**Background**

We build truck-crane attachments in a small welding shop and sell them through dealers to landscapers, road crews and scrap yards. They need a light four-tine hydraulic orange-peel grab for stones, stumps and mixed scrap. Dealers must be able to repair it in the yard.

**Goals**

- Lift 1,000 kg, with at least 4,000 N of closing force at each tip anywhere in its travel.
- Bring every tine to bear on an uneven load.
- Open to at least 850 mm between opposite tips, and hold at least 40 litres when shut.
- Close fully within 3 seconds on the crane's oil flow.
- Let a dealer change a cylinder, hose or pin with hand tools.
- Cost no more than about €2,200 to make, at 150 a year.

**Constraints**

- Oil supply: 200 bar working, 220 bar at most, 20 L/min, through two G3/8 connections. The crane's double-acting valve traps the oil when centred, and the crane carries the emergency stop.
- The crane's rotator bolts on with four M16 on a 140 mm square. Its shaft end, up to 60 mm in diameter, stands up to 15 mm below its flange. Above the mounting face, a circle of 200 mm must stay free for its body.
- Mass no more than 120 kg without the rotator, since every kilogram comes off the crane's payload.
- Parked shut on the truck bed, it must stay within 850 x 850 mm and 700 mm high.
- It works outdoors all year in mud, grit and rain, and is greased by hand. Hoses and cylinders must be shielded from the load and from knocks.

# The design

**What a tine has to survive**

The 1,000 kg load puts 250 kg, or 2.45 kN, on each tine. That isn't the hard case. The hard case is a tine that stalls on a stone at 220 bar, so I size the steel for that and let the lifted load follow.

Every tine has to bear on an uneven load. One central cylinder with four links would be cheaper to plumb, but it ties the tines together, and on a lopsided stone the first two to touch stop the others. It would also stand on the grab's axis, where I want the load or the rotator. I give each tine its own cylinder, all fed in parallel. The oil goes to whichever tine meets least resistance, so they settle one by one.

The cylinder can stand inside the tine's pivot and pull, or outside and push. I take a 50 mm bore, a 30 mm rod and 100 mm of stroke. The tine's pivot is 172 mm from the grab's centre line. The cylinder's upper pin sits 58 mm outward of it and 70 mm above, and the shut cylinder measures 366 mm between pins and leans 9.5 degrees. Its lever is then 58 cos 9.5° + 70 sin 9.5° = 68.8 mm, the least in the whole travel. The tip bites 437 mm from the pivot.

- Pushing at 200 bar: 20 N/mm² x 1,963 mm² = 39.3 kN, so 39.3 x 68.8 / 437 = 6.2 kN at the tip.
- Pulling on the rod side: 25.1 kN, so 3.95 kN at the tip. That just misses 4,000 N, so the cylinder goes outside and pushes.
- A 40 mm bore that pushes has the same area as that rod side, and misses in the same way.
- A 63 mm bore takes 3.7 seconds for the stroke at a quarter of 20 L/min. The 50 mm bore takes 2.4.

The tine needs 4,000 N x 0.437 m = 1,750 N m and gets 2,700 N m at its worst position. The stroke turns it through 67.5 degrees. The piston stops on the gland when shut, and the rod's end stops on the cap when open. The rod won't buckle: π²EI/L² for 30 mm over 366 mm is about 615 kN, against 43 kN at 220 bar.

**A box that bites and shields**

An outboard cylinder is exposed, so the tine is built as a box round it. Two 5 mm ribs stand 70 mm apart inside, which leaves 5 mm on each side of the 60 mm barrel. A guard wall closes the back over the lower part of the barrel and its lower hose fitting. The shell is 6 mm wear plate rolled to 184 mm inside radius. It widens from 80 mm at the top to 296 mm, then narrows to the tip. Neighbouring shells stay about 7 to 9 mm apart along their lower edges when shut and are open higher up. That suits stones and scrap; sand will run out.

The tip is 15 mm wear plate, bevelled from the inside. The cylinder's lever peaks at 90.9 mm with the tine 45 degrees open, where the stall torque is 3,930 N m, against 2,970 when shut. A stone that bears square on the tip, 64 mm ahead of its seam, has a lever of 232 mm about the pivot, so that torque becomes 16.9 kN. Close to the seam the lever is 168 mm and the force 23.4 kN. I run the ribs on under the tip for 36 mm and make them 38 mm deep at the seam. There, ribs and shell together see 16.9 kN x 64 mm / 5,100 mm³ = 212 MPa, of 355.

At the 23.4 kN stall the pivot carries about 66.5 kN, the vector sum of cylinder and stone. It turns on a 25 mm pin in two hardened bushes 28 mm long: 66,500 / (2 x 28 x 25) = 47.5 MPa. The cylinder's 20 mm pins run in bushes 24 mm long, at 43,200 / (2 x 24 x 20) = 45 MPa. One eye bush serves sixteen places. The rod eye floats 1.5 mm to each side, so a tine that is welded slightly askew doesn't bend the rod.

**The head, and oil past a swinging cylinder**

Two 12 mm plates carry four hoods. Each hood is one 6 mm plate bent three times into two cheeks and a peaked roof. Cast brackets would need a pattern, which 150 grabs a year won't repay; a laser and a press brake need none. The roofs end 112 mm from the centre line, which leaves the rotator 224 mm.

The barrel swings through 65 degrees as the tine opens, so rigid pipe is out. Eight 6 mm hoses leave a steel distributor between the head plates. The lower gallery closes the grab through four short hoses; the upper one opens it through four long ones. Both sets rise under the roofs and pass over the cylinders' base eyes. The block is 80 mm wide and slides in between cheeks that stand 88 mm apart.

I have drawn no holding valve on the cylinders. The crane's valve traps the oil, and four more valves would cost money and space. The price is that a burst closing hose releases the whole load, so nobody may stand under it. That is too high a price: before release, each cap port must carry a pilot-operated check valve, whose pilot line from the opening side, pressure relief and room in front of the hood have to be worked out.

**Making 150 a year**

Plates are laser-cut and MAG-welded; tips are cut by plasma. Collars are parted from bright bar, slid into holes with 0.2 mm of gap all round, and welded last on a dummy pin with a spacer. The spacer sets the width of each fork, so bend errors in the hood don't. Collars are then reamed in line, and hubs bored after welding. Barrels are drawn tube, honed after their cap is welded on. Rods are C45, ground and hard-chromed. Seals, hoses, fittings, nipples and screws are bought.

Assembly starts with the welded and painted head. The distributor goes in and takes its adaptors. Each cylinder is pinned under its hood and its hoses are screwed to the block. The tine then comes up round the cylinder and takes its pivot pin and rod pin. Each pin is held by one M8 screw through its long collar. For service, two screws, two pins and two hose joints free a cylinder, and the tine stays on. Changing a long hose also means unpinning and lifting its cylinder.

**Against the brief**

- Load of 1,000 kg: met on paper, since a tine stalled near shut already sees five times its share; a proof lift is to be done.
- Tip force: met, 6.2 kN at the weakest position.
- Uneven loads: met, as nothing links the tines.
- Opening: met, about 980 mm between the tips' inner faces, where 850 is asked.
- Volume: estimated at 50 litres, to be tested by filling.
- Closing time: met, 2.4 seconds of the 3 allowed, at full flow.
- Mass: estimated at 100 kg with hoses, oil and paint but without the holding valves and covers, to be weighed with them.
- Parked size: met, 718 mm square when fully shut, about 730 with tines resting a degree or two ajar, and 600 mm high, within 850 and 700.
- Rotator: met. The bolt holes are 17 mm and the centre hole is 70 mm, with 26 mm free between flange and distributor, for a shaft end of 60 x 15 mm; the body needs 200 mm of the 224.
- Supply: met, with two G3/8 adaptors. Away from the port boss's seat, the barrel's wall is thinnest under oil at the cap's seat, and sees 22 x (30² + 25.25²) / (30² - 25.25²) = 129 MPa there at 220 bar, of 355.
- Shielding: missed in part. Shell, ribs and guard cover the lower barrel, but the upper barrel, the rod's end and the hoses' outer loops are open to the outside, and the hoses have no sleeves or clamps. Bolted covers, which come off for a cylinder change, and hose sleeves must close the gap before release; their clearance and the access for grease are still to be drawn.
- Yard service: met for pins. Cylinders and hoses need only hand tools on paper; lifting a cylinder out past the guard with the tine on is to be tried.
- Cost: not costed. Laser-cut plate, the bent hood, bar-stock collars and the shared bush serve it; the holding valves and covers will add to it, and the whole must be priced against the €2,200 before release.

Some weak spots remain. In a hard stall near shut I estimate about 300 MPa in the ribs at their taper and under the hub, and a local peak near 490 MPa at their sharp toe under the tip. At 45 degrees open these become about 400 at the taper and 650 at the toe, over the steel's 355, so the ribs must be made thicker or deeper and their toe eased before release. The edge of the barrel's port hole may peak at 350 to 410 MPa, so a thicker wall or a rounded edge has to be worked out there. Both peaks then need a cycling test. The 20 mm pins may see up to 445 MPa of their 750, also an estimate. The short hoses bend to about 39 to 45 mm radius where 45 is rated, so they will age first. They carry up to 220 bar and a burst can hurt someone, so no grab may be sold until they are rerouted to keep at least 45 mm throughout the travel; whether roof and flange leave room for that, with the check valves on, is to be checked. The model still has the short hoses on their old route, and it lacks the check valves, the covers and the hose sleeves. The bushes have no dirt seals and depend on regular grease, so all-year work in mud and rain isn't shown: a trial must set the greasing interval, or seals must be drawn in.

design.py (build123d, millimetres) builds the pieces and their assembly, and ends with product, the parts list, where each made piece names the folder of its shop programs. Its other words: bodies: what moves as one, the first standing still; joins: how the copies of a body hold; joints: a tree, each at 0 in the pose drawn; stops: copies that meet at the end of a range; loops: pins that close a linkage; cables: drawn only; order: each copy with the way it comes from, and how far; show: about six seconds of the product at work; stands: false if it is held, hung or bolted down; mounted: what a wall, door or bench holds; part_of: the larger machine; digs: goes into the ground; carries: the load of its use; yearly: how many are made in a year; spec: the ratings, loads, sizes and flows of such a product; drives: what moves each axis; tools: tool points with their payload. Part 1 of 2:

FILE: design.py
"""Four-tine hydraulic orange-peel grab for a truck crane, without its rotator."""
from math import acos, atan2, cos, degrees, hypot, pi, radians, sin, tan

from build123d import *


# ---- Linkage. R is the distance from the grab's centre line, Z the height over the floor.
ARMS = 4
AJAR = (1.5, 0, 2, 0)
PIVOT_R, PIVOT_Z = 172, 436
UPPER_PIN = (58, 70)  # from the pivot, outward and upward, as are all pairs on hood and tine
SHUT_LENGTH, SHUT_TILT = 366, 9.5  # the cylinder from pin to pin, and its lean from plumb
STROKE = 100
ROD_PIN = (UPPER_PIN[0] + SHUT_LENGTH * sin(radians(SHUT_TILT)), UPPER_PIN[1] - SHUT_LENGTH * cos(radians(SHUT_TILT)))
WORK_BAR, MOST_BAR, LITRES_A_MINUTE, LOAD_KG, TIP_NEWTONS = 200, 220, 20, 1000, 4000  # ratings
WELD_GAP = 0.2  # round a piece that is set into a cut hole for welding
HUB_PRESS, EYE_PRESS = 0.08, 0.07  # interference of the bushes, which their flanges also trap between the collars
BUSH_SHRINK = 0.05  # pressing closes a bush's bore by as much, so it is ground over size
PIN_PLAY = 0.08
SIDE_PLAY, ROD_EYE_FLOAT = 1, 1.5  # on each side; the rod eye floats, so that a tine which is welded askew doesn't bend the rod
EDGE = 0.5  # lead-in of turned edges

# ---- Threads: major diameter, pitch, tap drill
M6, M8 = (6, 1, 5), (8, 1.25, 6.8)
G14, G38 = (13.16, 1.337, 11.8), (16.66, 1.337, 15.25)  # ISO 228 G1/4 and G3/8
GLAND_THREAD, ROD_THREAD = (54, 1.5, 52.5), (20, 1.5, 18.5)

# ---- Head
PLATE_T = 12
FLANGE_TOP, LOWER_TOP = 515, 397
BOLT_SQUARE, BOLT_HOLE = 140, 17  # the 140 x 140 flange of a crane rotator, four M16
FLANGE_DIAGONAL = 172  # x + y along each slanted edge
FLANGE_HORN, FLANGE_NOTCH, FLANGE_NOTCH_R = 120, 97, 13
CENTRE_HOLE = 70  # clears the end of the rotator's shaft
LOWER_HALF, LOWER_REACH, LOWER_WAIST_R = 55, 160, 100
LOWER_FORK = (140, 44)  # the cut-out in which the tine turns: its bottom and half its width
HOOD_W, HOOD_T, HOOD_BEND_R, ROOF_SLOPE = 100, 6, 9, 30
HOOD_IN, HOOD_OUT, HOOD_EAVE = -60, 58, 137  # the roof's inner and outer end, and the height of its eaves
HOOD_BEND_START = HOOD_EAVE - (HOOD_BEND_R + HOOD_T) * tan(radians(90 - ROOF_SLOPE) / 2)
HOOD_RIDGE = HOOD_EAVE + HOOD_W / 2 * tan(radians(ROOF_SLOPE))
FOOT_Z, LEDGE_Z, HEEL = LOWER_TOP - PIVOT_Z, FLANGE_TOP - PLATE_T - PIVOT_Z, LOWER_REACH - PIVOT_R
CHEEK_NOSE, CHEEK_CHIN = (100, 76, 50), (49, -50, 40)  # corners, each with its radius
WINDOW_LOW, WINDOW_HIGH = (-45, -3, 20), (-44, 39, 16)
TOE, TOE_H, LEDGE_END, LEDGE_H = -98, 8, -94, 14

# ---- Tine, drawn shut
TINE_W, RIB_T = 80, 5
SHELL_CENTRE, SHELL_R, SHELL_T = (-127, -210), 184, 6
SHELL_FROM, SHELL_TO = 52, -78  # degrees round its centre
SHELL_LENGTH = radians(SHELL_FROM - SHELL_TO) * (SHELL_R + SHELL_T / 2)
SHELL_HIP, SHELL_BELLY = (245, 138, 300), (345, 150, 45)  # in the flat: along, half width, radius
TIP_T, TIP_LENGTH, TIP_HALF, TIP_NOSE = 15, 76, 78, 4
TIP_LAND, TIP_BEVEL, TIP_SEAT, TIP_BITE = 7, 45, 36, 12
RIB_KNEE = (38, 20)  # out from the shell's inner face and ahead of the tip's seam: the rib is deep there, and tapers to its toe
GUARD_TOP, GUARD_BOTTOM = (166, -45), (182, -210)
GUARD_LENGTH = hypot(GUARD_BOTTOM[0] - GUARD_TOP[0], GUARD_BOTTOM[1] - GUARD_TOP[1])
GUARD_LEAD, GUARD_LEAD_ANGLE = 2.5, 8  # a long relief inside the top edge lets the long hose lie flat there when the tine is open
GUARD_CORNER = 2  # the box's two corner seams are dressed
RIB_SOLE, RIB_BACK_R = (-47, -435), 229  # the ribs run out low, to back the tip against a stall
RIB_NOTCH = (69, -69, 38)  # clears the upper collars when the tine is open
RIB_LOBE_R, RIB_LOBE_FROM, RIB_LOBE_TO = 33, 25, 200
HUB_D, HUB_SPIGOT, HUB_LENGTH, HUB_BORE = 50, 45, 82, 32

# ---- Pins, collars and bushes
PIVOT_PIN_D, EYE_PIN_D = 25, 20
BUSH_FLANGE_T, BUSH_RELIEF_R, BUSH_RELIEF = 2, 1, 0.5
EYE_BORE = 25
HUB_BUSH = dict(bore=PIVOT_PIN_D + BUSH_SHRINK, d=HUB_BORE + HUB_PRESS, length=28, flange=38)
EYE_BUSH = dict(bore=EYE_PIN_D + BUSH_SHRINK, d=EYE_BORE + EYE_PRESS, length=24, flange=30)
GREASE_RING_AT, GREASE_RING_R, GREASE_RING = 10, 3, 0.5  # a groove in each bush leads the grease round to the loaded side: place, radius, depth
BASE_EYE_D, BASE_EYE_W = 40, 66
ROD_EYE_D, ROD_EYE_W, ROD_EYE_ROUND, ROD_EYE_FLAT = 68, 28, 12, 29
ROD_HUB_D, ROD_HUB_W = 36, 56  # the eye's hub brings the bushes close to the ribs
# Across the arm, from its middle: the wall's outer face, the collars' inner end, and the outer end of the long and the short one.
# The collars slide in their walls and are welded last, each pair on a dummy pin with a spacer of 2 x inner between them, so no bend or seam sets a fork's width
PIVOT = dict(pin=PIVOT_PIN_D, d=40, wall=HOOD_W / 2, inner=HUB_LENGTH / 2 + BUSH_FLANGE_T + SIDE_PLAY, long=77, short=58)
UPPER = dict(PIVOT, pin=EYE_PIN_D, inner=BASE_EYE_W / 2 + BUSH_FLANGE_T + SIDE_PLAY)
LOWER = dict(pin=EYE_PIN_D, d=35, wall=TINE_W / 2, inner=ROD_HUB_W / 2 + BUSH_FLANGE_T + ROD_EYE_FLOAT, long=68, short=50)
LOCK_FROM_END, LOCK_SINK, LOCK_SPOT, LOCK_HOLE, LOCK_LENGTH = 9, 3.5, 14, 8.5, 20
PIN_CHAMFER, CENTRE_D, CENTRE_DEPTH = 1.5, 4, 3.5
NIPPLE_WELL_D, NIPPLE_WELL, NIPPLE_THREAD, GREASE_HOLE = 17, 13, 5.5, 3
NIPPLE_TAP, GREASE_AT = 8, -8  # the cross hole opens between the two bushes
ROD_NIPPLE_ANGLE = 20

# ---- Cylinder 50/30 x 100. Lengths run from the upper pin towards the rod
BORE, BARREL_D, ROD_D = 50, 60, 30
CAP_TOP, CAP_FACE, BARREL_TOP, BARREL_END = 14, 28, 48, 219
BARREL_LENGTH = BARREL_END - BARREL_TOP
CAP_SEAT_D, CAP_SEAT, CAP_SEAT_LEAD = 50.5, 9, 2  # turned before welding: it takes the cap's spigot, and the hone runs out in it
CAP_CUP_D, CAP_CUP_R, CAP_SPIGOT, CAP_CHAMFER = 44, 3, 5, 2  # the cap is a cup, so its seam lies clear of the bending at the floor
WELD_PREP, WELD_ROOT = 2.5, 1  # half the width of the cap's V seam, and the root face, which is melted through into the spigot behind it
WELD_DEPTH = (BARREL_D - CAP_SEAT_D) / 2 - WELD_ROOT
BARREL_THREAD, BARREL_RELIEF, BARREL_LEAD = 14, 3, 4
PORT_ANGLE, CAP_PORT, PORT_HOLE = 14, 33, 6
BOSS_D, BOSS_FOOT_D, BOSS_SEAT_D, BOSS_SEAT, BOSS_TOP = 22, 16, 16.5, 28.8, 43
ROD_LENGTH = SHUT_LENGTH - STROKE - ROD_EYE_FLAT - CAP_FACE
ROD_STUD, ROD_SPIGOT_D, ROD_RELIEF, ROD_LEAD = 28, 22, 3, 3
ROD_PILOT_D, ROD_PILOT, ROD_PREP = 12, 5, 4
PISTON_D, PISTON_LENGTH, SLIP = 49.4, 26, 0.05
BAND_W, BAND_T, BAND_FROM_END, BAND_PLAY = 6, 1.5, 2, 0.2
SEAL_W, SEAL_H, SEAL_ROOM, SEAL_LIP = 6, 4, 0.5, 0.5  # lip seals: width, height, end play in the groove, and each lip's preload
PISTON_RING, PISTON_RING_GROOVE = (22, 2), (25.2, 3)  # bore and cord; diameter and width
GLAND_NOSE = CAP_FACE + STROKE + ROD_STUD + PISTON_LENGTH
ROD_PORT = GLAND_NOSE + 1
GLAND_FLANGE, GLAND_NOSE_D, GLAND_NOSE_LENGTH, GLAND_PLAY = 8, 44, 6, 0.1
GLAND_LENGTH = BARREL_END + GLAND_FLANGE - GLAND_NOSE
GLAND_RING, GLAND_RING_GROOVE, BACKUP_T = (44, 3), (45.2, 8.5, 5), 1.2  # groove: diameter, start, width
GLAND_THREAD_FROM, GLAND_RELIEF = 24, 3
ROD_SEALS_AT, WIPER_AT, WIPER_W, WIPER_LIP_D = (16, 26), 39, 4, 35
SPANNER_HOLE, SPANNER_DEPTH, SPANNER_CIRCLE = 4.5, 5, 49

# ---- Distributor and hose fittings
BLOCK_W, BLOCK_H, BLOCK_CORNER = 80, 80, 20
GALLERIES, GALLERY_D = (32, 64), 8  # heights of the closing and the opening gallery, with room for a spanner between their nuts and under the rotator's
PORT_TAP, PORT_DRILL, SPOT, SPOT_D, FEED_SPOT_D = 12, 15, 0.5, 22, 25
FEED_ANGLES = (135, -45)  # each gallery is fed from a corner of its own
FEED_FACE = (BLOCK_W - BLOCK_CORNER) * cos(radians(45))
BLOCK_SCREWS, BLOCK_TAP, BLOCK_DRILL = ((22, 22), (-22, -22)), 16, 20
SCREW_CLEAR, SINK_D, SINK_HEAD, SINK_SCREW_LENGTH = 9, 18, 17.92, 25
WASHER_T, BANJO_D, BANJO_W, BANJO_REACH, BANJO_BOLT_LENGTH = 2, 24, 14, 46, 28
HEX_14, HEX_38, HEX_H, STUD = 19, 22, 6, 11
HOSE_D, HOSE_BORE, FERRULE_D, FERRULE_LENGTH, STEM_D = 13.4, 5, 18, 29, 10
CRIMP_JAWS, CRIMP_DEPTH, CRIMP_LENGTH = 8, 0.4, 24
SWIVEL_LENGTH, SWIVEL_GRIP, HOSE_END_LENGTH = 16, 9, 48  # swivel nuts at the distributor
ELBOW_ANGLE, ELBOW_R, ELBOW_NECK, ELBOW_TAIL = 45, 12, 17, 30  # the long hose's swept end aims its slack up into the hood
ELBOW_TWIST = 10  # towards the long hose's side of the hood
PORT_FACE = BLOCK_W / 2 - SPOT
SWIVEL_AT = PORT_FACE + WASHER_T + HEX_H + STUD - SWIVEL_GRIP
BANJO_AT = BOSS_TOP + WASHER_T + BANJO_W / 2

ON_BASE = (Align.CENTER, Align.CENTER, Align.MIN)
HANGING = (Align.CENTER, Align.CENTER, Align.MAX)


def polar(r, angle, centre=(0, 0)):
    return centre[0] + r * cos(radians(angle)), centre[1] + r * sin(radians(angle))


def turned(profile):
    """Half the section of a round piece, from (diameter, z) corners, ready to revolve about Z."""
    with BuildSketch(Plane.XZ) as section:
        with BuildLine():
            Polyline([(d / 2, z) for d, z in profile], close=True)
        make_face()
    return section.sketch


def rounded(*corners, close=False):
    """A chain of lines through (x, y) and (x, y, radius) corners."""
    radii = [c[2] if len(c) > 2 else 0 for c in corners]
    return FilletPolyline([c[:2] for c in corners], radius=radii if close else radii[1:-1], close=close)


def radial(angle, r, z=0):
    """The plane at radius r whose normal points outward at that angle round Z; its x runs against Z."""
    return Plane(origin=(*polar(r, angle), z), x_dir=(0, 0, -1), z_dir=(*polar(1, angle), 0))


def drilled(plane, d, depth):
    """The room of a hole that enters at that plane, with the point of a 140 degree drill."""
    with BuildPart(mode=Mode.PRIVATE) as hole:
        revolve(turned([(0, 0), (d, 0), (d, -depth), (0, -depth - d / 2 * tan(radians(20)))]), Axis.Z)
    return plane * hole.part


def hexagon(across_flats, z0, z1):
    """A spanner hexagon with its corners chamfered."""
    corner = across_flats / cos(radians(30))
    bevel = (corner - across_flats) / 2 * tan(radians(30))
    with BuildPart(mode=Mode.PRIVATE) as prism:
        with BuildSketch(Plane.XY.offset(z0)):
            RegularPolygon(across_flats / 2, 6, major_radius=False)
        extrude(amount=z1 - z0)
        revolve(turned([(0, z0), (corner + 1, z0), (corner + 1, z1 - 1.5 * bevel), (across_flats - 1, z1), (0, z1)]), Axis.Z, mode=Mode.INTERSECT)
    return prism.part


def cross(quarter):
    """The corners of a four-armed outline, from those between the +X arm's middle and the diagonal."""
    both = [*quarter, *[(c[1], c[0], *c[2:]) for c in reversed(quarter) if c[0] != c[1]]]
    return [(*tuple(Vector(c[:2]).rotate(Axis.Z, 360 / ARMS * k))[:2], *c[2:]) for k in range(ARMS) for c in both]


# ======================================== Head
def flange_outline():
    seat, inside, outside = PIVOT_R + HOOD_IN - WELD_GAP, HOOD_W / 2 - HOOD_T, HOOD_W / 2 + WELD_GAP
    corners = cross([(FLANGE_NOTCH, inside - 1, FLANGE_NOTCH_R), (seat, inside - 1), (seat, outside), (FLANGE_HORN, outside), (FLANGE_HORN, FLANGE_DIAGONAL - FLANGE_HORN)])
    with BuildSketch() as plate:
        with BuildLine():
            rounded(*corners, close=True)
        make_face()
        with GridLocations(BOLT_SQUARE, BOLT_SQUARE, 2, 2):
            Circle(BOLT_HOLE / 2, mode=Mode.SUBTRACT)
        Circle(CENTRE_HOLE / 2, mode=Mode.SUBTRACT)
    return plate.sketch


def make_flange():
    with BuildPart() as flange:
        extrude(flange_outline(), PLATE_T, dir=(0, 0, 1))
    return flange.part


def lower_plate_outline():
    corners = cross([(*LOWER_FORK, PLATE_T / 2), (LOWER_REACH, LOWER_FORK[1]), (LOWER_REACH, LOWER_HALF), (LOWER_HALF, LOWER_HALF, LOWER_WAIST_R)])
    with BuildSketch() as plate:
        with BuildLine():
            rounded(*corners, close=True)
        make_face()
    return plate.sketch


def make_lower_plate():
    with BuildPart() as plate:
        extrude(lower_plate_outline(), PLATE_T, dir=(0, 0, 1))
        with Locations(Plane.XY.reverse()), Locations(*[(x, -y) for x, y in BLOCK_SCREWS]):
            CounterSinkHole(SCREW_CLEAR / 2, SINK_D / 2, counter_sink_angle=90)
    return plate.part


def cheek_outline(top):
    """A hood seen from the side, up to that height; the origin is the tine's pivot."""
    with BuildSketch() as cheek:
        with BuildLine():
            rounded((HOOD_OUT, top), (HOOD_OUT, HOOD_BEND_START), CHEEK_NOSE, CHEEK_CHIN, (HEEL, CHEEK_CHIN[1]), (HEEL, FOOT_Z), (TOE, FOOT_Z), (TOE, FOOT_Z + TOE_H),
                    WINDOW_LOW, WINDOW_HIGH, (LEDGE_END, LEDGE_Z - LEDGE_H), (LEDGE_END, LEDGE_Z), (HOOD_IN, LEDGE_Z), (HOOD_IN, top))
            Line((HOOD_IN, top), (HOOD_OUT, top))
        make_face()
        with Locations((0, 0), UPPER_PIN):
            Circle(PIVOT["d"] / 2 + WELD_GAP, mode=Mode.SUBTRACT)
    return cheek.sketch


def make_hood():
    """Both cheeks and the peaked roof, bent from one plate."""
    with BuildPart() as hood:
        with BuildSketch(Plane.YZ):
            for inset, mode in ((0, Mode.ADD), (HOOD_T, Mode.SUBTRACT)):
                half, r = HOOD_W / 2 - inset, HOOD_BEND_R + HOOD_T - inset
                ridge = HOOD_RIDGE - inset / cos(radians(ROOF_SLOPE))
                eave = ridge - half * tan(radians(ROOF_SLOPE))
                with BuildLine():
                    side = rounded((-half, -HOOD_RIDGE), (-half, eave, r), (0, ridge, r), (half, eave, r), (half, -HOOD_RIDGE))
                    Line(side @ 0, side @ 1)
                make_face(mode=mode)
        extrude(amount=HOOD_RIDGE, both=True)
        extrude(Plane.XZ * cheek_outline(HOOD_RIDGE), HOOD_W, both=True, mode=Mode.INTERSECT)
    return hood.part


# ======================================== Tine
def on_shell(out, angle, ahead=0):
    """A point that lies so far outside the shell's inner face at that angle, and so far ahead along its tangent."""
    return polar(ahead, angle - 90, polar(SHELL_R + out, angle, SHELL_CENTRE))


def rib_outline():
    toe, knee = on_shell(TIP_T + RIB_T, SHELL_TO, TIP_SEAT), on_shell(RIB_KNEE[0], SHELL_TO, RIB_KNEE[1])
    with BuildSketch() as rib:
        with BuildLine():
            lobe = CenterArc((0, 0), RIB_LOBE_R, RIB_LOBE_FROM, RIB_LOBE_TO - RIB_LOBE_FROM)
            Line(lobe @ 1, on_shell(SHELL_T, SHELL_FROM))
            CenterArc(SHELL_CENTRE, SHELL_R + SHELL_T, SHELL_FROM, SHELL_TO - SHELL_FROM)
            Polyline(on_shell(SHELL_T, SHELL_TO), on_shell(TIP_T, SHELL_TO), on_shell(TIP_T, SHELL_TO, TIP_SEAT), toe, knee, RIB_SOLE)  # the tip's seat
            RadiusArc(RIB_SOLE, GUARD_BOTTOM, -RIB_BACK_R)
            rounded(GUARD_BOTTOM, GUARD_TOP, RIB_NOTCH, polar(RIB_LOBE_R, RIB_LOBE_FROM))
        make_face()
        Circle(HUB_SPIGOT / 2 + WELD_GAP, mode=Mode.SUBTRACT)
        with Locations(ROD_PIN):
            Circle(LOWER["d"] / 2 + WELD_GAP, mode=Mode.SUBTRACT)
    return rib.sketch


def make_rib():
    with BuildPart() as rib:
        extrude(rib_outline(), RIB_T, dir=(0, 0, 1))
    return rib.part


def guard_wall_outline():
    with BuildSketch() as wall:
        Rectangle(GUARD_LENGTH, TINE_W, align=(Align.MIN, Align.CENTER))
    return wall.sketch


def make_guard_wall():
    with BuildPart() as wall:
        extrude(guard_wall_outline(), RIB_T)
        split(bisect_by=Plane(origin=(0, 0, GUARD_LEAD), z_dir=Vector(0, 0, 1).rotate(Axis.Y, GUARD_LEAD_ANGLE)), keep=Keep.TOP)
        chamfer(wall.edges().filter_by(Axis.X).group_by(Axis.Z)[-1], GUARD_CORNER)
    return wall.part


def shell_edge():
    """One side of the shell in the flat, from its top to the tip's seam."""
    with BuildLine(mode=Mode.PRIVATE) as edge:
        rounded((0, TINE_W / 2), SHELL_HIP, SHELL_BELLY, (SHELL_LENGTH, TIP_HALF))
    return edge.wire()


def make_shell():
    """Rolled about Y; its cut edges stand square to the plate."""
    stations, edge, middle = 60, shell_edge(), SHELL_R + SHELL_T / 2
    with BuildPart() as shell:
        for along, half, _ in (edge @ (k / stations) for k in range(stations + 1)):
            x, z = polar(1, SHELL_FROM - degrees(along / middle))
            with BuildSketch(Plane(origin=(middle * x, 0, middle * z), x_dir=(x, 0, z), z_dir=(z, 0, -x))):
                Rectangle(2 * SHELL_T, 2 * half)
        loft()
        with BuildSketch(Plane.XZ):
            Circle(SHELL_R + SHELL_T)
            Circle(SHELL_R, mode=Mode.SUBTRACT)
        extrude(amount=SHELL_R, both=True, mode=Mode.INTERSECT)
    return shell.part


TIP_CORNERS = [(0, -TIP_HALF), (TIP_LENGTH, -TIP_NOSE), (TIP_LENGTH, TIP_NOSE), (0, TIP_HALF)]
TIP_EDGES = [TIP_CORNERS[:2], TIP_CORNERS[2:]]


def tip_outline():
    with BuildSketch() as tip:
        Polygon(*TIP_CORNERS, align=None)
    return tip.sketch


def make_tip():
    """The weld-on point; both cutting edges are bevelled from the inside."""
    with BuildPart() as tip:
        extrude(tip_outline(), TIP_T)
        for start, end in TIP_EDGES:
            along = (Vector(end) - Vector(start)).normalized()
            split(bisect_by=Plane(origin=(*start, TIP_LAND), z_dir=Vector(0, 0, 1).rotate(Axis((0, 0, 0), along), TIP_BEVEL)), keep=Keep.BOTTOM)
    return tip.part


def tube_bore(d, z0, z1):
    """Corners of a through bore with a lead-in at both ends, from z1 down to z0."""
    return [(d + 2 * EDGE, z1), (d, z1 - EDGE), (d, z0 + EDGE), (d + 2 * EDGE, z0)]


def hub_profile():
    end, shoulder = HUB_LENGTH / 2, TINE_W / 2 - RIB_T
    half = [(HUB_D, shoulder), (HUB_SPIGOT, shoulder), (HUB_SPIGOT, end - EDGE), (HUB_SPIGOT - 2 * EDGE, end)]
    return [(d, -z) for d, z in reversed(half)] + half


def make_hub():
    with BuildPart() as hub:
        revolve(turned(hub_profile() + tube_bore(HUB_BORE, -HUB_LENGTH / 2, HUB_LENGTH / 2)), Axis.Z)
    return hub.part


# ======================================== Collars, pins and bushes
def collar_profile(joint, side):
    """A plain boss of bright bar; z = 0 is the wall's outer face."""
    d, inner, outer = joint["d"], joint["inner"] - joint["wall"], joint[side] - joint["wall"]
    return [(d - 2 * EDGE, inner), (d, inner + EDGE), (d, outer - 2 * EDGE), (d - 4 * EDGE, outer)]


def lock_seat(joint):
    return joint["d"] / 2 - LOCK_SINK


def collar(joint, side):
    outside = collar_profile(joint, side)
    inner, outer = outside[0][1], outside[-1][1]
    with BuildPart() as ring:
        revolve(turned(outside + tube_bore(joint["pin"], inner, outer)), Axis.Z)
        if side == "long":
            with Locations(radial(0, joint["d"] / 2, outer - LOCK_FROM_END)):
                CounterBoreHole(LOCK_HOLE / 2, LOCK_SPOT / 2, LOCK_SINK, depth=joint["d"] / 2)
    return ring.part


def make_long_pivot_collar():
    return collar(PIVOT, "long")


def make_short_pivot_collar():
    return collar(PIVOT, "short")


def make_long_upper_collar():
    return collar(UPPER, "long")


def make_short_upper_collar():
    return collar(UPPER, "short")


def make_long_rod_collar():
    return collar(LOWER, "long")


def make_short_rod_collar():
    return collar(LOWER, "short")


def pin_profile(joint):
    """z = 0 is the arm's middle."""
    d = joint["pin"] - PIN_PLAY
    return [(d - 2 * EDGE, -joint["short"]), (d, PIN_CHAMFER - joint["short"]), (d, joint["long"] - PIN_CHAMFER), (d - 2 * EDGE, joint["long"])]


def pin(joint, greased=False):
    """The short end has a centre hole; the lock screw's thread runs right across the long end."""
    with BuildPart() as bar:
        revolve(turned([(0, CENTRE_DEPTH - joint["short"]), (CENTRE_D, -joint["short"]), *pin_profile(joint), (0, joint["long"])]), Axis.Z)
        with Locations(radial(0, joint["pin"] / 2, joint["long"] - LOCK_FROM_END)):
            Hole(M8[0] / 2)
        if greased:
            floor = NIPPLE_WELL - joint["short"]
            with Locations(Plane.XY.offset(-joint["short"]).reverse()):
                CounterBoreHole(M6[0] / 2, NIPPLE_WELL_D / 2, NIPPLE_WELL, depth=NIPPLE_WELL + NIPPLE_TAP)
            add(drilled(Plane.XY.offset(floor).reverse(), M6[2], GREASE_AT + GREASE_HOLE - floor), mode=Mode.SUBTRACT)
            with Locations(radial(0, joint["pin"] / 2, GREASE_AT)):
                Hole(GREASE_HOLE / 2, joint["pin"] / 2)
    return bar.part


def make_pivot_pin():
    return pin(PIVOT, greased=True)


def make_upper_pin():
    return pin(UPPER)


def make_rod_pin():
    return pin(LOWER)


def bush_profile(size):
    """z = 0 is the face of the flange that bears on the eye."""
    d, flange = size["d"], size["flange"]
    return [(flange, -BUSH_FLANGE_T), (flange, 0), (d, 0), (d, size["length"] - 2 * EDGE), (d - EDGE, size["length"])]


def bush(size):
    with BuildPart() as sleeve:
        revolve(turned(bush_profile(size) + tube_bore(size["bore"], -BUSH_FLANGE_T, size["length"])), Axis.Z)
        with Locations((0, 0, BUSH_RELIEF_R)):
            Torus(size["d"] / 2 - BUSH_RELIEF + BUSH_RELIEF_R, BUSH_RELIEF_R, mode=Mode.SUBTRACT)
        with Locations((0, 0, GREASE_RING_AT)):
            Torus(size["bore"] / 2 + GREASE_RING - GREASE_RING_R, GREASE_RING_R, mode=Mode.SUBTRACT)
    return sleeve.part


def make_hub_bush():
    return bush(HUB_BUSH)


def make_eye_bush():
    return bush(EYE_BUSH)


# ======================================== Cylinder
CLOSING_PORT, OPENING_PORT = PORTS = (PORT_ANGLE, CAP_PORT), (-PORT_ANGLE, ROD_PORT)  # angle from the outer line, and distance from the upper pin


def barrel_outside():
    return [(BARREL_D - 2 * WELD_DEPTH, 0), (BARREL_D, WELD_PREP), (BARREL_D, BARREL_LENGTH - EDGE), (BARREL_D - 2 * EDGE, BARREL_LENGTH)]


def barrel_mouth(thread_d):
    """From the open end inward: thread, relief, and the cone that leads the seals into the bore."""
    relief, d = BARREL_LENGTH - BARREL_THREAD, GLAND_THREAD[0]
    return [(d + 2 * EDGE, BARREL_LENGTH), (thread_d, BARREL_LENGTH - EDGE - (d - thread_d) / 2), (thread_d, relief - BARREL_RELIEF),
            (GLAND_THREAD[2], relief - BARREL_RELIEF), (BORE, relief - BARREL_RELIEF - BARREL_LEAD)]


def port_mouth(angle, at):
    """Where a port enters cap or barrel; z = 0 is the seam between the two."""
    return radial(angle, BARREL_D / 2, at - BARREL_TOP)


def make_barrel():
    with BuildPart() as barrel:
        revolve(turned(barrel_outside() + barrel_mouth(GLAND_THREAD[0]) + [(BORE, CAP_SEAT + CAP_SEAT_LEAD), (CAP_SEAT_D, CAP_SEAT), (CAP_SEAT_D, 0)]), Axis.Z)
        with Locations(port_mouth(*OPENING_PORT)):
            CounterBoreHole(PORT_HOLE / 2, BOSS_SEAT_D / 2, BARREL_D / 2 - BOSS_SEAT, depth=BARREL_D / 4)
    return barrel.part


def cap_profile():
    """z = 0 is the face that meets the barrel."""
    top, spigot = CAP_TOP - BARREL_TOP, CAP_SEAT_D - WELD_GAP
    return [(BARREL_D - 2 * CAP_CHAMFER, top), (BARREL_D, top + CAP_CHAMFER), (BARREL_D, -WELD_PREP), (BARREL_D - 2 * WELD_DEPTH, 0), (spigot, 0), (spigot, CAP_SPIGOT - EDGE), (spigot - 2 * EDGE, CAP_SPIGOT)]


def make_cap():
    with BuildPart() as cap:
        outside, floor = cap_profile(), CAP_FACE - BARREL_TOP
        revolve(turned([(0, outside[0][1]), *outside, (CAP_CUP_D + 2 * EDGE, CAP_SPIGOT), (CAP_CUP_D, CAP_SPIGOT - EDGE), (CAP_CUP_D, floor), (0, floor)]), Axis.Z)
        fillet(cap.edges().filter_by(GeomType.CIRCLE).filter_by_position(Axis.Z, floor - EDGE, floor + EDGE), CAP_CUP_R)
        with Locations(port_mouth(*CLOSING_PORT)):
            CounterBoreHole(PORT_HOLE / 2, BOSS_SEAT_D / 2, BARREL_D / 2 - BOSS_SEAT, depth=BARREL_D / 4)
        with Locations((0, 0, -BARREL_TOP)):
            Cylinder(BASE_EYE_D / 2, 2 * BARREL_D, rotation=(90, 0, 0), mode=Mode.SUBTRACT)  # the saddle of the base eye
    return cap.part


def base_eye_profile():
    end = BASE_EYE_W / 2
    return [(BASE_EYE_D - 4 * EDGE, -end), (BASE_EYE_D, 2 * EDGE - end), (BASE_EYE_D, end - 2 * EDGE), (BASE_EYE_D - 4 * EDGE, end)]


def make_base_eye():
    with BuildPart() as eye:
        revolve(turned(base_eye_profile() + tube_bore(EYE_BORE, -BASE_EYE_W / 2, BASE_EYE_W / 2)), Axis.Z)
        with Locations(radial(0, BASE_EYE_D / 2)):
            Hole(M6[0] / 2, BASE_EYE_D / 2)
    return eye.part


def boss_profile():
    """The weld fills the bevel round the foot, whose small seat leaves the barrel most of its wall."""
    high = BOSS_TOP - BOSS_SEAT
    return [(BOSS_FOOT_D, 0), (BOSS_D, (BOSS_D - BOSS_FOOT_D) / 2), (BOSS_D, high - EDGE), (BOSS_D - 2 * EDGE, high)]


def make_port_boss():
    """ISO 228 G1/4 port, sealed by a bonded washer on its face."""
    high = BOSS_TOP - BOSS_SEAT
    with BuildPart() as boss:
        revolve(turned(boss_profile() + [(G14[0], high), (G14[0], high - PORT_TAP), (G14[2], high - PORT_TAP), (G14[2], 0)]), Axis.Z)
    return boss.part


def rod_profile():
    """z = 0 is the threaded end."""
    stud, relief, shoulder = ROD_THREAD[0], ROD_THREAD[2] - EDGE, ROD_STUD + PISTON_LENGTH
    spigot, pilot, neck_end = ROD_SPIGOT_D - SLIP, ROD_PILOT_D - WELD_GAP / 2, ROD_STUD + ROD_RELIEF
    return [(relief, 0), (stud, (stud - relief) / 2), (stud, ROD_STUD), (relief, ROD_STUD), (relief, neck_end), (spigot - 1, neck_end), (spigot, neck_end + 2),
            (spigot, shoulder), (ROD_D - 2, shoulder), (ROD_D, shoulder + ROD_LEAD), (ROD_D, ROD_LENGTH - ROD_PREP), (ROD_D - 2 * ROD_PREP, ROD_LENGTH),
            (pilot, ROD_LENGTH), (pilot, ROD_LENGTH + ROD_PILOT - EDGE), (pilot - 2 * EDGE, ROD_LENGTH + ROD_PILOT)]


def make_rod():
    with BuildPart() as rod:
        revolve(turned([(0, CENTRE_DEPTH), (CENTRE_D, 0), *rod_profile(), (0, ROD_LENGTH + ROD_PILOT)]), Axis.Z)
    return rod.part


def make_rod_eye():
    """The rod comes from -Y; the nipple stands on the outer side."""
    with BuildPart() as eye:
        Cylinder(ROD_EYE_D / 2, ROD_EYE_W)
        fillet(eye.edges().filter_by(GeomType.CIRCLE), ROD_EYE_ROUND)
        Cylinder(ROD_HUB_D / 2, ROD_HUB_W)
        Hole(EYE_BORE / 2)
        ends = eye.edges().group_by(Axis.Z)
        chamfer(ends[0] + ends[-1], EDGE)
        seat = radial(-90, ROD_EYE_FLAT)
        split(bisect_by=seat, keep=Keep.BOTTOM)
        add(drilled(seat, ROD_PILOT_D, ROD_PILOT + 1), mode=Mode.SUBTRACT)
        with Locations(seat):
            CounterSinkHole(ROD_PILOT_D / 2, ROD_PILOT_D / 2 + EDGE, ROD_PILOT, counter_sink_angle=90)
        with Locations(radial(-ROD_NIPPLE_ANGLE, ROD_EYE_D / 2)):
            Hole(M6[0] / 2, NIPPLE_TAP)
            Hole(M6[2] / 2, ROD_EYE_D / 2)
    return eye.part


SEAL_GROOVE = SEAL_W + SEAL_ROOM
PISTON_GROOVES = [(BORE - 2 * BAND_T, BAND_FROM_END, BAND_W), (BORE - 2 * SEAL_H, (PISTON_LENGTH - SEAL_GROOVE) / 2, SEAL_GROOVE),
                  (BORE - 2 * BAND_T, PISTON_LENGTH - BAND_FROM_END - BAND_W, BAND_W)]  # diameter, start, width
PISTON_RING_AT = (PISTON_LENGTH - PISTON_RING_GROOVE[1]) / 2
GLAND_GROOVES = [*[(ROD_D + 2 * SEAL_H, at, SEAL_GROOVE) for at in ROD_SEALS_AT], (ROD_D + 2 * SEAL_H, WIPER_AT, WIPER_W)]


def groove(d_from, d_to, start, width):
    return turned([(d_from, start), (d_to, start), (d_to, start + width), (d_from, start + width)])


def piston_profile():
    return [(PISTON_D - 2 * EDGE, 0), (PISTON_D, EDGE), (PISTON_D, PISTON_LENGTH - EDGE), (PISTON_D - 2 * EDGE, PISTON_LENGTH)]


def make_piston():
    with BuildPart() as piston:
        revolve(turned(piston_profile() + tube_bore(ROD_SPIGOT_D, 0, PISTON_LENGTH)), Axis.Z)
        for d, start, width in PISTON_GROOVES:
            revolve(groove(d, BARREL_D, start, width), Axis.Z, mode=Mode.SUBTRACT)
        revolve(groove(0, PISTON_RING_GROOVE[0], PISTON_RING_AT, PISTON_RING_GROOVE[1]), Axis.Z, mode=Mode.SUBTRACT)
    return piston.part


def gland_profile():
    """z = 0 is the nose, on which the piston stops; oil from the port runs round it."""
    land, thread, seat = BORE - GLAND_PLAY, GLAND_THREAD[0], GLAND_LENGTH - GLAND_FLANGE
    return [(GLAND_NOSE_D - 2 * EDGE, 0), (GLAND_NOSE_D, EDGE), (GLAND_NOSE_D, GLAND_NOSE_LENGTH), (land - 2 * EDGE, GLAND_NOSE_LENGTH), (land, GLAND_NOSE_LENGTH + 2 * EDGE),
            (land, GLAND_THREAD_FROM), (thread - 2, GLAND_THREAD_FROM), (thread, GLAND_THREAD_FROM + 1), (thread, seat), (BARREL_D, seat), (BARREL_D, GLAND_LENGTH - 2 * EDGE), (BARREL_D - 4 * EDGE, GLAND_LENGTH)]


GLAND_RELIEF_GROOVE = (GLAND_THREAD[2] - 1, GLAND_LENGTH - GLAND_FLANGE - GLAND_RELIEF, GLAND_RELIEF)


def gland_bore():
    guide = ROD_D + GLAND_PLAY
    return [(WIPER_LIP_D, GLAND_LENGTH), (WIPER_LIP_D, WIPER_AT), (guide, WIPER_AT), (guide, EDGE), (guide + 2 * EDGE, 0)]


def make_gland():
    with BuildPart() as gland:
        revolve(turned(gland_profile() + gland_bore()), Axis.Z)
        for d, start, width in (GLAND_RING_GROOVE, GLAND_RELIEF_GROOVE):
            revolve(groove(d, BARREL_D + 1, start, width), Axis.Z, mode=Mode.SUBTRACT)
        for d, start, width in GLAND_GROOVES:
            revolve(groove(0, d, start, width), Axis.Z, mode=Mode.SUBTRACT)
        for side in (1, -1):  # for a pin spanner
            add(drilled(Plane(origin=(0, side * SPANNER_CIRCLE / 2, GLAND_LENGTH)), SPANNER_HOLE, SPANNER_DEPTH), mode=Mode.SUBTRACT)
    return gland.part


BLOCK_PORTS = [*[(360 / ARMS * k, BLOCK_W / 2, height, G14, SPOT_D) for height in GALLERIES for k in range(ARMS)],
               *[(angle, FEED_FACE, height, G38, FEED_SPOT_D) for angle, height in zip(FEED_ANGLES, GALLERIES)]]  # angle, face, height, thread, washer's seat


def make_distributor():
    """Two galleries, one over the other, each with a G3/8 feed and four G1/4 outlets."""
    with BuildPart() as block:
        Box(BLOCK_W, BLOCK_W, BLOCK_H, align=ON_BASE)
        for angle in FEED_ANGLES:
            split(bisect_by=radial(angle, FEED_FACE), keep=Keep.BOTTOM)
        for angle, face, height, thread, spot in BLOCK_PORTS:
            mouth = radial(angle, face, height)
            with Locations(mouth):
                CounterBoreHole(thread[0] / 2, spot / 2, SPOT, depth=SPOT + PORT_TAP)
                Hole(GALLERY_D / 2, face)
            add(drilled(mouth, thread[2], SPOT + PORT_DRILL), mode=Mode.SUBTRACT)
        for x, y in BLOCK_SCREWS:
            mouth = Plane(origin=(x, y, 0), z_dir=(0, 0, -1))
            add(drilled(mouth, M8[2], BLOCK_DRILL), mode=Mode.SUBTRACT)
            with Locations(mouth):
                Hole(M8[0] / 2, BLOCK_TAP)
    return block.part


# ======================================== Bought seals; drawn with their lips free
def ring(profile):
    with BuildPart() as seal:
        revolve(turned(profile), Axis.Z)
    return seal.part


def make_piston_seal():
    root, lip = BORE - 2 * SEAL_H, BORE + SEAL_LIP
    return ring([(root, SEAL_W), (root - SEAL_LIP, SEAL_W / 2), (root, 0), (PISTON_D - 2, 0), (lip, SEAL_W / 3), (lip, 2 * SEAL_W / 3), (PISTON_D - 2, SEAL_W)])


def make_guide_band():
    return ring([(BORE - 2 * BAND_T, 0), (BORE - SLIP, 0), (BORE - SLIP, BAND_W - BAND_PLAY), (BORE - 2 * BAND_T, BAND_W - BAND_PLAY)])


def make_rod_seal():
    """A U-cup whose lips face the oil at z = 0."""
    outer, middle = ROD_D + 2 * SEAL_H, ROD_D + SEAL_H
    return ring([(ROD_D - 2 * SEAL_LIP, 0), (middle - 2, 0), (middle, SEAL_W / 2), (middle + 2, 0), (outer + 2 * SEAL_LIP, 0), (outer, SEAL_W / 2), (outer, SEAL_W), (ROD_D, SEAL_W), (ROD_D, SEAL_W / 2)])


def make_wiper():
    outer, lip = ROD_D + 2 * SEAL_H, GLAND_LENGTH - WIPER_AT + 1
    return ring([(ROD_D + 1, 0), (outer, 0), (outer, WIPER_W), (WIPER_LIP_D - 1, WIPER_W), (ROD_D + 1, lip), (ROD_D - 2 * SEAL_LIP, lip), (ROD_D + 1, WIPER_W / 2)])


def make_backup_ring():
    return ring([(GLAND_RING_GROOVE[0], 0), (BORE - SLIP, 0), (BORE - SLIP, BACKUP_T), (GLAND_RING_GROOVE[0], BACKUP_T)])


def o_ring(bore, cord):
    with BuildPart() as seal:
        Torus((bore + cord) / 2, cord / 2)
    return seal.part


def make_gland_o_ring():
    return o_ring(*GLAND_RING)


def make_piston_o_ring():
    return o_ring(*PISTON_RING)


def bonded_washer(bore, d):
    return ring([(bore, 0), (d, 0), (d, WASHER_T), (bore, WASHER_T)])


def make_port_washer():
    return bonded_washer(13.7, 20.6)


def make_feed_washer():
    return bonded_washer(17.3, 23.8)


# ======================================== Bought fittings and screws
def hose_tail(length):
    """A stem and its ferrule, with the flats that the crimping jaws leave; it hangs from its mouth at z = 0."""
    with BuildPart(mode=Mode.PRIVATE) as tail:
        revolve(turned([(0, -length), (STEM_D, -length), (STEM_D, -FERRULE_LENGTH), (FERRULE_D - 4, -FERRULE_LENGTH), (FERRULE_D, 2 - FERRULE_LENGTH),
                        (FERRULE_D, -1), (FERRULE_D - 2, 0), (0, 0)]), Axis.Z)
        with Locations((0, 0, -FERRULE_LENGTH / 2)), PolarLocations(FERRULE_D / 2, CRIMP_JAWS, start_angle=180 / CRIMP_JAWS):
            Box(2 * CRIMP_DEPTH, FERRULE_D / 3, CRIMP_LENGTH, mode=Mode.SUBTRACT)
    return tail.part


def make_banjo():
    """The bolt goes along Z, the hose leaves along +X."""
    with BuildPart() as banjo:
        Sphere(BANJO_D / 2)
        Box(2 * BANJO_D, 2 * BANJO_D, BANJO_W, mode=Mode.INTERSECT)
        add(radial(0, BANJO_REACH) * hose_tail(BANJO_REACH))
        Hole(G14[0] / 2 + 2 * SLIP)
        Cylinder(G14[0] / 2 + 2.5, BANJO_W / 2, mode=Mode.SUBTRACT)
        with Locations(radial(0, BANJO_REACH)):
            Hole(HOSE_BORE / 2, BANJO_REACH)
    return banjo.part


def make_banjo_bolt():
    eye = WASHER_T + BANJO_W / 2
    with BuildPart() as bolt:
        add(hexagon(HEX_14, 0, HEX_H))
        Cylinder(G14[0] / 2, BANJO_BOLT_LENGTH, align=HANGING)
        with Locations((0, 0, HOSE_BORE - eye)):
            Cylinder(PORT_HOLE / 2, BANJO_BOLT_LENGTH, align=HANGING, mode=Mode.SUBTRACT)
        with Locations(radial(0, G14[0] / 2, -eye)):
            Hole(HOSE_BORE / 2)
    return bolt.part


def adaptor(thread, across_flats, bore):
    """Male at both ends; z = 0 bears on the washer."""
    with BuildPart() as nipple:
        add(hexagon(across_flats, 0, HEX_H))
        with Locations((0, 0, -WASHER_T - STUD + 1)):
            Cylinder(thread[0] / 2, WASHER_T + HEX_H + 2 * STUD - 1, align=ON_BASE)
        Hole(bore / 2)
    return nipple.part


def make_outlet_adaptor():
    return adaptor(G14, HEX_14, HOSE_BORE)


def make_feed_adaptor():
    return adaptor(G38, HEX_38, GALLERY_D)


def make_hose_end():
    with BuildPart() as end:
        add(hexagon(HEX_14, 0, SWIVEL_LENGTH))
        add(Pos(0, 0, HOSE_END_LENGTH) * hose_tail(HOSE_END_LENGTH - SWIVEL_GRIP))
        Cylinder(G14[0] / 2, SWIVEL_GRIP, align=ON_BASE, mode=Mode.SUBTRACT)
        Hole(HOSE_BORE / 2)
    return end.part


ELBOW_MOUTH = Pos(ELBOW_R, 0, ELBOW_NECK) * Rot(0, ELBOW_ANGLE, 0) * Pos(-ELBOW_R, 0, ELBOW_TAIL)


def make_hose_elbow():
    """The swivel nut lies along Z, and the tube sweeps towards +X."""
    with BuildPart() as elbow:
        add(hexagon(HEX_14, 0, SWIVEL_LENGTH))
        add(ELBOW_MOUTH * hose_tail(ELBOW_TAIL))
        for d, mode in ((STEM_D, Mode.ADD), (HOSE_BORE, Mode.SUBTRACT)):
            Cylinder(d / 2, ELBOW_NECK, align=ON_BASE, mode=mode)
            with BuildSketch(Plane.XY.offset(ELBOW_NECK)):
                Circle(d / 2)
            revolve(axis=Axis((ELBOW_R, 0, ELBOW_NECK), (0, 1, 0)), revolution_arc=ELBOW_ANGLE, mode=mode)
        with Locations(ELBOW_MOUTH):
            Hole(HOSE_BORE / 2, ELBOW_TAIL)
        Cylinder(G14[0] / 2, SWIVEL_GRIP, align=ON_BASE, mode=Mode.SUBTRACT)
    return elbow.part


def make_grease_nipple():
    """DIN 71412 A, M6 x 1."""
    with BuildPart() as nipple:
        add(hexagon(7, 0, 3))
        revolve(turned([(0, -NIPPLE_THREAD), (M6[0], -NIPPLE_THREAD), (M6[0], 3), (4.5, 5), (4.5, 6), (6.5, 7.5), (6.5, 8.5), (4, 10.5), (0, 10.5)]), Axis.Z)
    return nipple.part


def make_lock_screw():
    """ISO 4762 M8."""
    with BuildPart() as screw:
        Cylinder(13 / 2, 8, align=ON_BASE)
        chamfer(screw.edges().sort_by(Axis.Z)[-1], 0.7)
        Cylinder(M8[0] / 2, LOCK_LENGTH, align=HANGING)
        with BuildSketch(Plane.XY.offset(8)):
            RegularPolygon(6 / 2, 6, major_radius=False)
        extrude(amount=-4.4, mode=Mode.SUBTRACT)
    return screw.part


def make_distributor_screw():
    """ISO 10642 M8."""
    with BuildPart() as screw:
        revolve(turned([(0, 0), (SINK_HEAD, 0), (M8[0], (M8[0] - SINK_HEAD) / 2), (M8[0], -SINK_SCREW_LENGTH), (0, -SINK_SCREW_LENGTH)]), Axis.Z)
        with BuildSketch():
            RegularPolygon(5 / 2, 6, major_radius=False)
        extrude(amount=-3.5, mode=Mode.SUBTRACT)
    return screw.part


def make_piston_nut():
    """M20 x 1.5, with the sizes of ISO 4032."""
    with BuildPart() as nut:
        add(hexagon(30, 0, 18))
        Hole(ROD_THREAD[0] / 2)
    return nut.part


# ======================================== Places
def rod_pin_at(opening):
    """The rod pin, from the pivot, with the tine so many degrees open."""
    return polar(hypot(*ROD_PIN), degrees(atan2(ROD_PIN[1], ROD_PIN[0])) + opening)


def cylinder_at(opening):
    """The cylinder's length, and its lean from plumb."""
    x, z = rod_pin_at(opening)
    return hypot(x - UPPER_PIN[0], z - UPPER_PIN[1]), degrees(atan2(x - UPPER_PIN[0], UPPER_PIN[1] - z))


def pivot_angle(length):
    """The angle at the pivot between the two pins of a cylinder so long."""
    a, b = hypot(*UPPER_PIN), hypot(*ROD_PIN)
    return degrees(acos((a ** 2 + b ** 2 - length ** 2) / (2 * a * b)))


SWING = pivot_angle(SHUT_LENGTH) - pivot_angle(SHUT_LENGTH - STROKE)
AROUND = [Rot(0, 0, 360 / ARMS * k) for k in range(ARMS)]
HOODS = [turn * Pos(PIVOT_R, 0, PIVOT_Z) for turn in AROUND]
TINES = [hood * Rot(0, -ajar, 0) for hood, ajar in zip(HOODS, AJAR)]
# A cylinder's frame: z from the upper pin towards the rod, x outward
BARRELS = [hood * Pos(UPPER_PIN[0], 0, UPPER_PIN[1]) * Rot(0, -cylinder_at(ajar)[1], 0) * Rot(180, 0, 0) for hood, ajar in zip(HOODS, AJAR)]
ROD_EYES = [barrel * Pos(0, 0, cylinder_at(ajar)[0]) for barrel, ajar in zip(BARRELS, AJAR)]
RODS = [eye * Pos(0, 0, -ROD_EYE_FLAT - ROD_LENGTH) for eye in ROD_EYES]
PISTONS = [rod * Pos(0, 0, ROD_STUD) for rod in RODS]
GLANDS = [barrel * Pos(0, 0, GLAND_NOSE) for barrel in BARRELS]
# A pin's frame: z towards the long collar, x up to the lock screw
ACROSS = Location(Plane(origin=(0, 0, 0), x_dir=(0, 0, 1), z_dir=(0, 1, 0)))
PIVOT_PINS = [hood * ACROSS for hood in HOODS]
UPPER_PINS = [hood * Pos(UPPER_PIN[0], 0, UPPER_PIN[1]) * ACROSS for hood in HOODS]
ROD_PINS = [tine * Pos(ROD_PIN[0], 0, ROD_PIN[1]) * ACROSS for tine in TINES]
HUBS = [tine * ACROSS for tine in TINES]
FLIP, UPRIGHT = Rot(180, 0, 0), Rot(90, 0, 0)
BOSSES = [barrel * Location(radial(angle, 0, at)) for barrel in BARRELS for angle, at in PORTS]
OUTLETS = [turn * Location(radial(0, 0, LOWER_TOP + height)) for turn in AROUND for height in GALLERIES]
FEEDS = [Location(radial(angle, FEED_FACE - SPOT, LOWER_TOP + height)) for angle, height in zip(FEED_ANGLES, GALLERIES)]
HOSE_ENDS = [outlet * Pos(0, 0, SWIVEL_AT) for outlet in OUTLETS[::2]]
ELBOWS = [outlet * Pos(0, 0, SWIVEL_AT) * Rot(0, 0, 180 - ELBOW_TWIST) for outlet in OUTLETS[1::2]]


def up(z):
    return Pos(0, 0, z)


def in_side_view(start, end):
    """The place of a plate whose x runs from start to end, and whose z points to the left of that way."""
    return Pos(start[0], 0, start[1]) * Rot(0, -degrees(atan2(end[1] - start[1], end[0] - start[0])), 0)


def both_ends(length):
    """A bush's place in each end of an eye."""
    return [up(-length / 2), up(length / 2) * FLIP]


def lock(joint):
    return Location(radial(0, lock_seat(joint), joint["long"] - LOCK_FROM_END))

GUARD = in_side_view(GUARD_TOP, GUARD_BOTTOM)
TIP = in_side_view(on_shell(TIP_T, SHELL_TO), on_shell(TIP_T, SHELL_TO, TIP_LENGTH)) * FLIP

if __name__ == "__main__":
    flange, lower_plate, hood, distributor = make_flange(), make_lower_plate(), make_hood(), make_distributor()
    rib, guard_wall, shell, tip, hub = make_rib(), make_guard_wall(), make_shell(), make_tip(), make_hub()
    long_pivot, short_pivot, pivot_pin = make_long_pivot_collar(), make_short_pivot_collar(), make_pivot_pin()
    long_upper, short_upper, upper_pin = make_long_upper_collar(), make_short_upper_collar(), make_upper_pin()
    long_rod, short_rod, rod_pin = make_long_rod_collar(), make_short_rod_collar(), make_rod_pin()
    hub_bush, eye_bush, nipple, lock_screw = make_hub_bush(), make_eye_bush(), make_grease_nipple(), make_lock_screw()
    barrel, cap, base_eye, port_boss, gland = make_barrel(), make_cap(), make_base_eye(), make_port_boss(), make_gland()
    rod, rod_eye, piston, piston_nut = make_rod(), make_rod_eye(), make_piston(), make_piston_nut()
    piston_seal, guide_band, piston_o_ring = make_piston_seal(), make_guide_band(), make_piston_o_ring()
    rod_seal, wiper, gland_o_ring, backup_ring = make_rod_seal(), make_wiper(), make_gland_o_ring(), make_backup_ring()
    banjo, banjo_bolt, port_washer, hose_end, hose_elbow = make_banjo(), make_banjo_bolt(), make_port_washer(), make_hose_end(), make_hose_elbow()
    outlet_adaptor, feed_adaptor, feed_washer, block_screw = make_outlet_adaptor(), make_feed_adaptor(), make_feed_washer(), make_distributor_screw()
    ring_groove_end = GLAND_RING_GROOVE[1] + GLAND_RING_GROOVE[2]

    assembly = Compound(children=[
        up(LOWER_TOP - PLATE_T) * lower_plate,  # Lower plate-1
        up(FLANGE_TOP - PLATE_T) * flange,  # Flange-1
        *[at * hood for at in HOODS],  # Hood
        *[at * up(PIVOT["wall"]) * long_pivot for at in PIVOT_PINS],  # Long pivot collar
        *[at * FLIP * up(PIVOT["wall"]) * short_pivot for at in PIVOT_PINS],  # Short pivot collar
        *[at * up(UPPER["wall"]) * long_upper for at in UPPER_PINS],  # Long upper collar
        *[at * FLIP * up(UPPER["wall"]) * short_upper for at in UPPER_PINS],  # Short upper collar
        *[at * Pos(0, y, 0) * UPRIGHT * rib for at in TINES for y in (TINE_W / 2, RIB_T - TINE_W / 2)],  # Rib
        *[at * GUARD * guard_wall for at in TINES],  # Guard wall
        *[at * Pos(SHELL_CENTRE[0], 0, SHELL_CENTRE[1]) * shell for at in TINES],  # Shell
        *[at * TIP * tip for at in TINES],  # Tip
        *[at * hub for at in HUBS],  # Hub
        *[at * end * hub_bush for at in HUBS for end in both_ends(HUB_LENGTH)],  # Hub bush
        *[at * up(LOWER["wall"]) * long_rod for at in ROD_PINS],  # Long rod collar
        *[at * FLIP * up(LOWER["wall"]) * short_rod for at in ROD_PINS],  # Short rod collar
        *[at * pivot_pin for at in PIVOT_PINS],  # Pivot pin
        *[at * upper_pin for at in UPPER_PINS],  # Upper pin
        *[at * rod_pin for at in ROD_PINS],  # Rod pin
        *[at * lock(PIVOT) * lock_screw for at in PIVOT_PINS],  # Pivot lock screw
        *[at * lock(joint) * lock_screw for joint, pins in ((UPPER, UPPER_PINS), (LOWER, ROD_PINS)) for at in pins],  # Lock screw
        *[at * up(NIPPLE_WELL - PIVOT["short"]) * FLIP * nipple for at in PIVOT_PINS],  # Grease nipple
        *[at * UPRIGHT * Location(radial(0, BASE_EYE_D / 2)) * nipple for at in BARRELS],  # Grease nipple
        *[at * UPRIGHT * Location(radial(-ROD_NIPPLE_ANGLE, ROD_EYE_D / 2)) * nipple for at in ROD_EYES],  # Grease nipple
        *[at * up(BARREL_TOP) * barrel for at in BARRELS],  # Barrel
        *[at * up(BARREL_TOP) * cap for at in BARRELS],  # Cap
        *[at * UPRIGHT * base_eye for at in BARRELS],  # Base eye
        *[at * up(BOSS_SEAT) * port_boss for at in BOSSES],  # Port boss
        *[at * UPRIGHT * end * eye_bush for at in BARRELS for end in both_ends(BASE_EYE_W)],  # Eye bush
        *[at * UPRIGHT * end * eye_bush for at in ROD_EYES for end in both_ends(ROD_HUB_W)],  # Eye bush
        *[at * gland for at in GLANDS],  # Gland
        *[at * up((GLAND_RING_GROOVE[1] + ring_groove_end - BACKUP_T) / 2) * gland_o_ring for at in GLANDS],  # Gland O-ring
        *[at * up(ring_groove_end - BACKUP_T) * backup_ring for at in GLANDS],  # Backup ring
        *[at * up(z + SEAL_ROOM) * rod_seal for at in GLANDS for z in ROD_SEALS_AT],  # Rod seal
        *[at * up(WIPER_AT) * wiper for at in GLANDS],  # Wiper
        *[at * rod for at in RODS],  # Rod
        *[at * UPRIGHT * rod_eye for at in ROD_EYES],  # Rod eye
        *[at * piston for at in PISTONS],  # Piston
        *[at * FLIP * piston_nut for at in PISTONS],  # Piston nut
        *[at * up((PISTON_LENGTH - SEAL_W) / 2) * piston_seal for at in PISTONS],  # Piston seal
        *[at * up(start + BAND_PLAY / 2) * guide_band for at in PISTONS for _, start, _ in PISTON_GROOVES[::2]],  # Guide band
        *[at * up(PISTON_LENGTH / 2) * piston_o_ring for at in PISTONS],  # Piston O-ring
        *[at * up(BANJO_AT) * banjo for at in BOSSES],  # Banjo
        *[at * up(BOSS_TOP + BANJO_W + 2 * WASHER_T) * banjo_bolt for at in BOSSES],  # Banjo bolt
        *[at * up(z) * port_washer for at in BOSSES for z in (BOSS_TOP, BOSS_TOP + WASHER_T + BANJO_W)],  # Port washer
        up(LOWER_TOP) * distributor,  # Distributor-1
        *[Pos(x, y, LOWER_TOP - PLATE_T + (SINK_D - SINK_HEAD) / 2) * FLIP * block_screw for x, y in BLOCK_SCREWS],  # Distributor screw
        *[at * up(PORT_FACE) * port_washer for at in OUTLETS],  # Port washer
        *[at * up(PORT_FACE + WASHER_T) * outlet_adaptor for at in OUTLETS],  # Outlet adaptor
        *[at * hose_end for at in HOSE_ENDS],  # Hose end
        *[at * hose_elbow for at in ELBOWS],  # Hose elbow
        *[at * feed_washer for at in FEEDS],  # Feed washer
        *[at * up(WASHER_T) * feed_adaptor for at in FEEDS],  # Feed adaptor
    ])


# ======================================== Product
def point(place, x=0, y=0, z=0):
    return [round(v, 3) for v in (place * Pos(x, y, z)).position]


def way(place, x=0, y=0, z=0):
    return [round(v, 6) for v in ((place * Pos(x, y, z)).position - place.position).normalized()]


def numbered(name, count, after=0):
    return [f"{name}-{after + n + 1}" for n in range(count)]


def thread(size, male, start, end):
    return {"male": male, "d": size[0], "pitch": size[1], "from": list(start), "to": list(end)}


def thread_at(size, plane, depth):
    return thread(size, False, plane.origin, plane.origin - plane.z_dir * depth)


def made(name, material, finish, **more):
    return {name: {"folder": name.lower().replace(" ", "_"), "material": material, "finish": finish, **more}}


def bought(name, what, material, finish, **more):
    return {name: {"bought": what, "material": material, "finish": finish, **more}}


def put(names, place=None, x=0, y=0, z=0, travel=60, **more):
    step = {"put": [names] if isinstance(names, str) else names, **more}
    return step | {"from": way(place, x, y, z), "travel": travel} if place else step


RED, BLACK, ZINC = "#d7242a paint", "black paint", "zinc steel"
S355, WEAR, PIN_STEEL, BUSH_STEEL = "structural steel S355", "wear steel 450 HB", "alloy steel 42CrMo4", "case-hardening steel 16MnCr5"


def lock_thread(joint):
    return thread_at(M8, radial(0, joint["pin"] / 2, joint["long"] - LOCK_FROM_END), joint["pin"])


def adaptor_threads(size):
    return [thread(size, True, (0, 0, 0), (0, 0, 1 - WASHER_T - STUD)), thread(size, True, (0, 0, HEX_H), (0, 0, HEX_H + STUD))]


PIECES = {
    **made("Flange", S355, RED), **made("Lower plate", S355, RED), **made("Hood", S355, RED),
    **{name: piece for joint in ("pivot", "upper", "rod") for side in ("Long", "Short") for name, piece in made(f"{side} {joint} collar", S355, RED).items()},
    **made("Rib", S355, RED), **made("Guard wall", S355, RED), **made("Shell", WEAR, RED), **made("Tip", WEAR, RED), **made("Hub", S355, RED),
    # Only the pivot pin's ends are red; its ground shank is bare
    **made("Pivot pin", PIN_STEEL, RED, threads=[lock_thread(PIVOT), thread_at(M6, Plane.XY.offset(NIPPLE_WELL - PIVOT["short"]).reverse(), NIPPLE_TAP)]),
    **made("Upper pin", PIN_STEEL, "steel", threads=[lock_thread(UPPER)]), **made("Rod pin", PIN_STEEL, "steel", threads=[lock_thread(LOWER)]),
    **made("Hub bush", BUSH_STEEL, "steel"), **made("Eye bush", BUSH_STEEL, "steel"),
    **made("Barrel", S355, BLACK, threads=[thread(GLAND_THREAD, False, (0, 0, BARREL_LENGTH), (0, 0, BARREL_LENGTH - BARREL_THREAD))]),
    **made("Cap", S355, BLACK), **made("Base eye", S355, BLACK), **made("Rod eye", S355, BLACK),
    **made("Port boss", S355, BLACK, threads=[thread(G14, False, (0, 0, BOSS_TOP - BOSS_SEAT), (0, 0, BOSS_TOP - BOSS_SEAT - PORT_TAP))]),
    # The gland is phosphated iron, and its thread is set with thread lock
    **made("Gland", "ductile iron", "blackened steel", threads=[thread(GLAND_THREAD, True, (0, 0, GLAND_THREAD_FROM), (0, 0, GLAND_RELIEF_GROOVE[1]))]),
    **made("Rod", "steel C45", "chrome", threads=[thread(ROD_THREAD, True, (0, 0, 0), (0, 0, ROD_STUD))]),
    **made("Piston", "steel C45", "steel"),
    **made("Distributor", S355, RED, threads=[thread_at(size, radial(angle, face - SPOT, height), PORT_TAP) for angle, face, height, size, _ in BLOCK_PORTS]),
    "Lock screw": {"bought": f"ISO4762 M8x{LOCK_LENGTH} thread lock", "finish": ZINC},
    "Pivot lock screw": {"bought": f"ISO4762 M8x{LOCK_LENGTH} thread lock", "finish": RED},
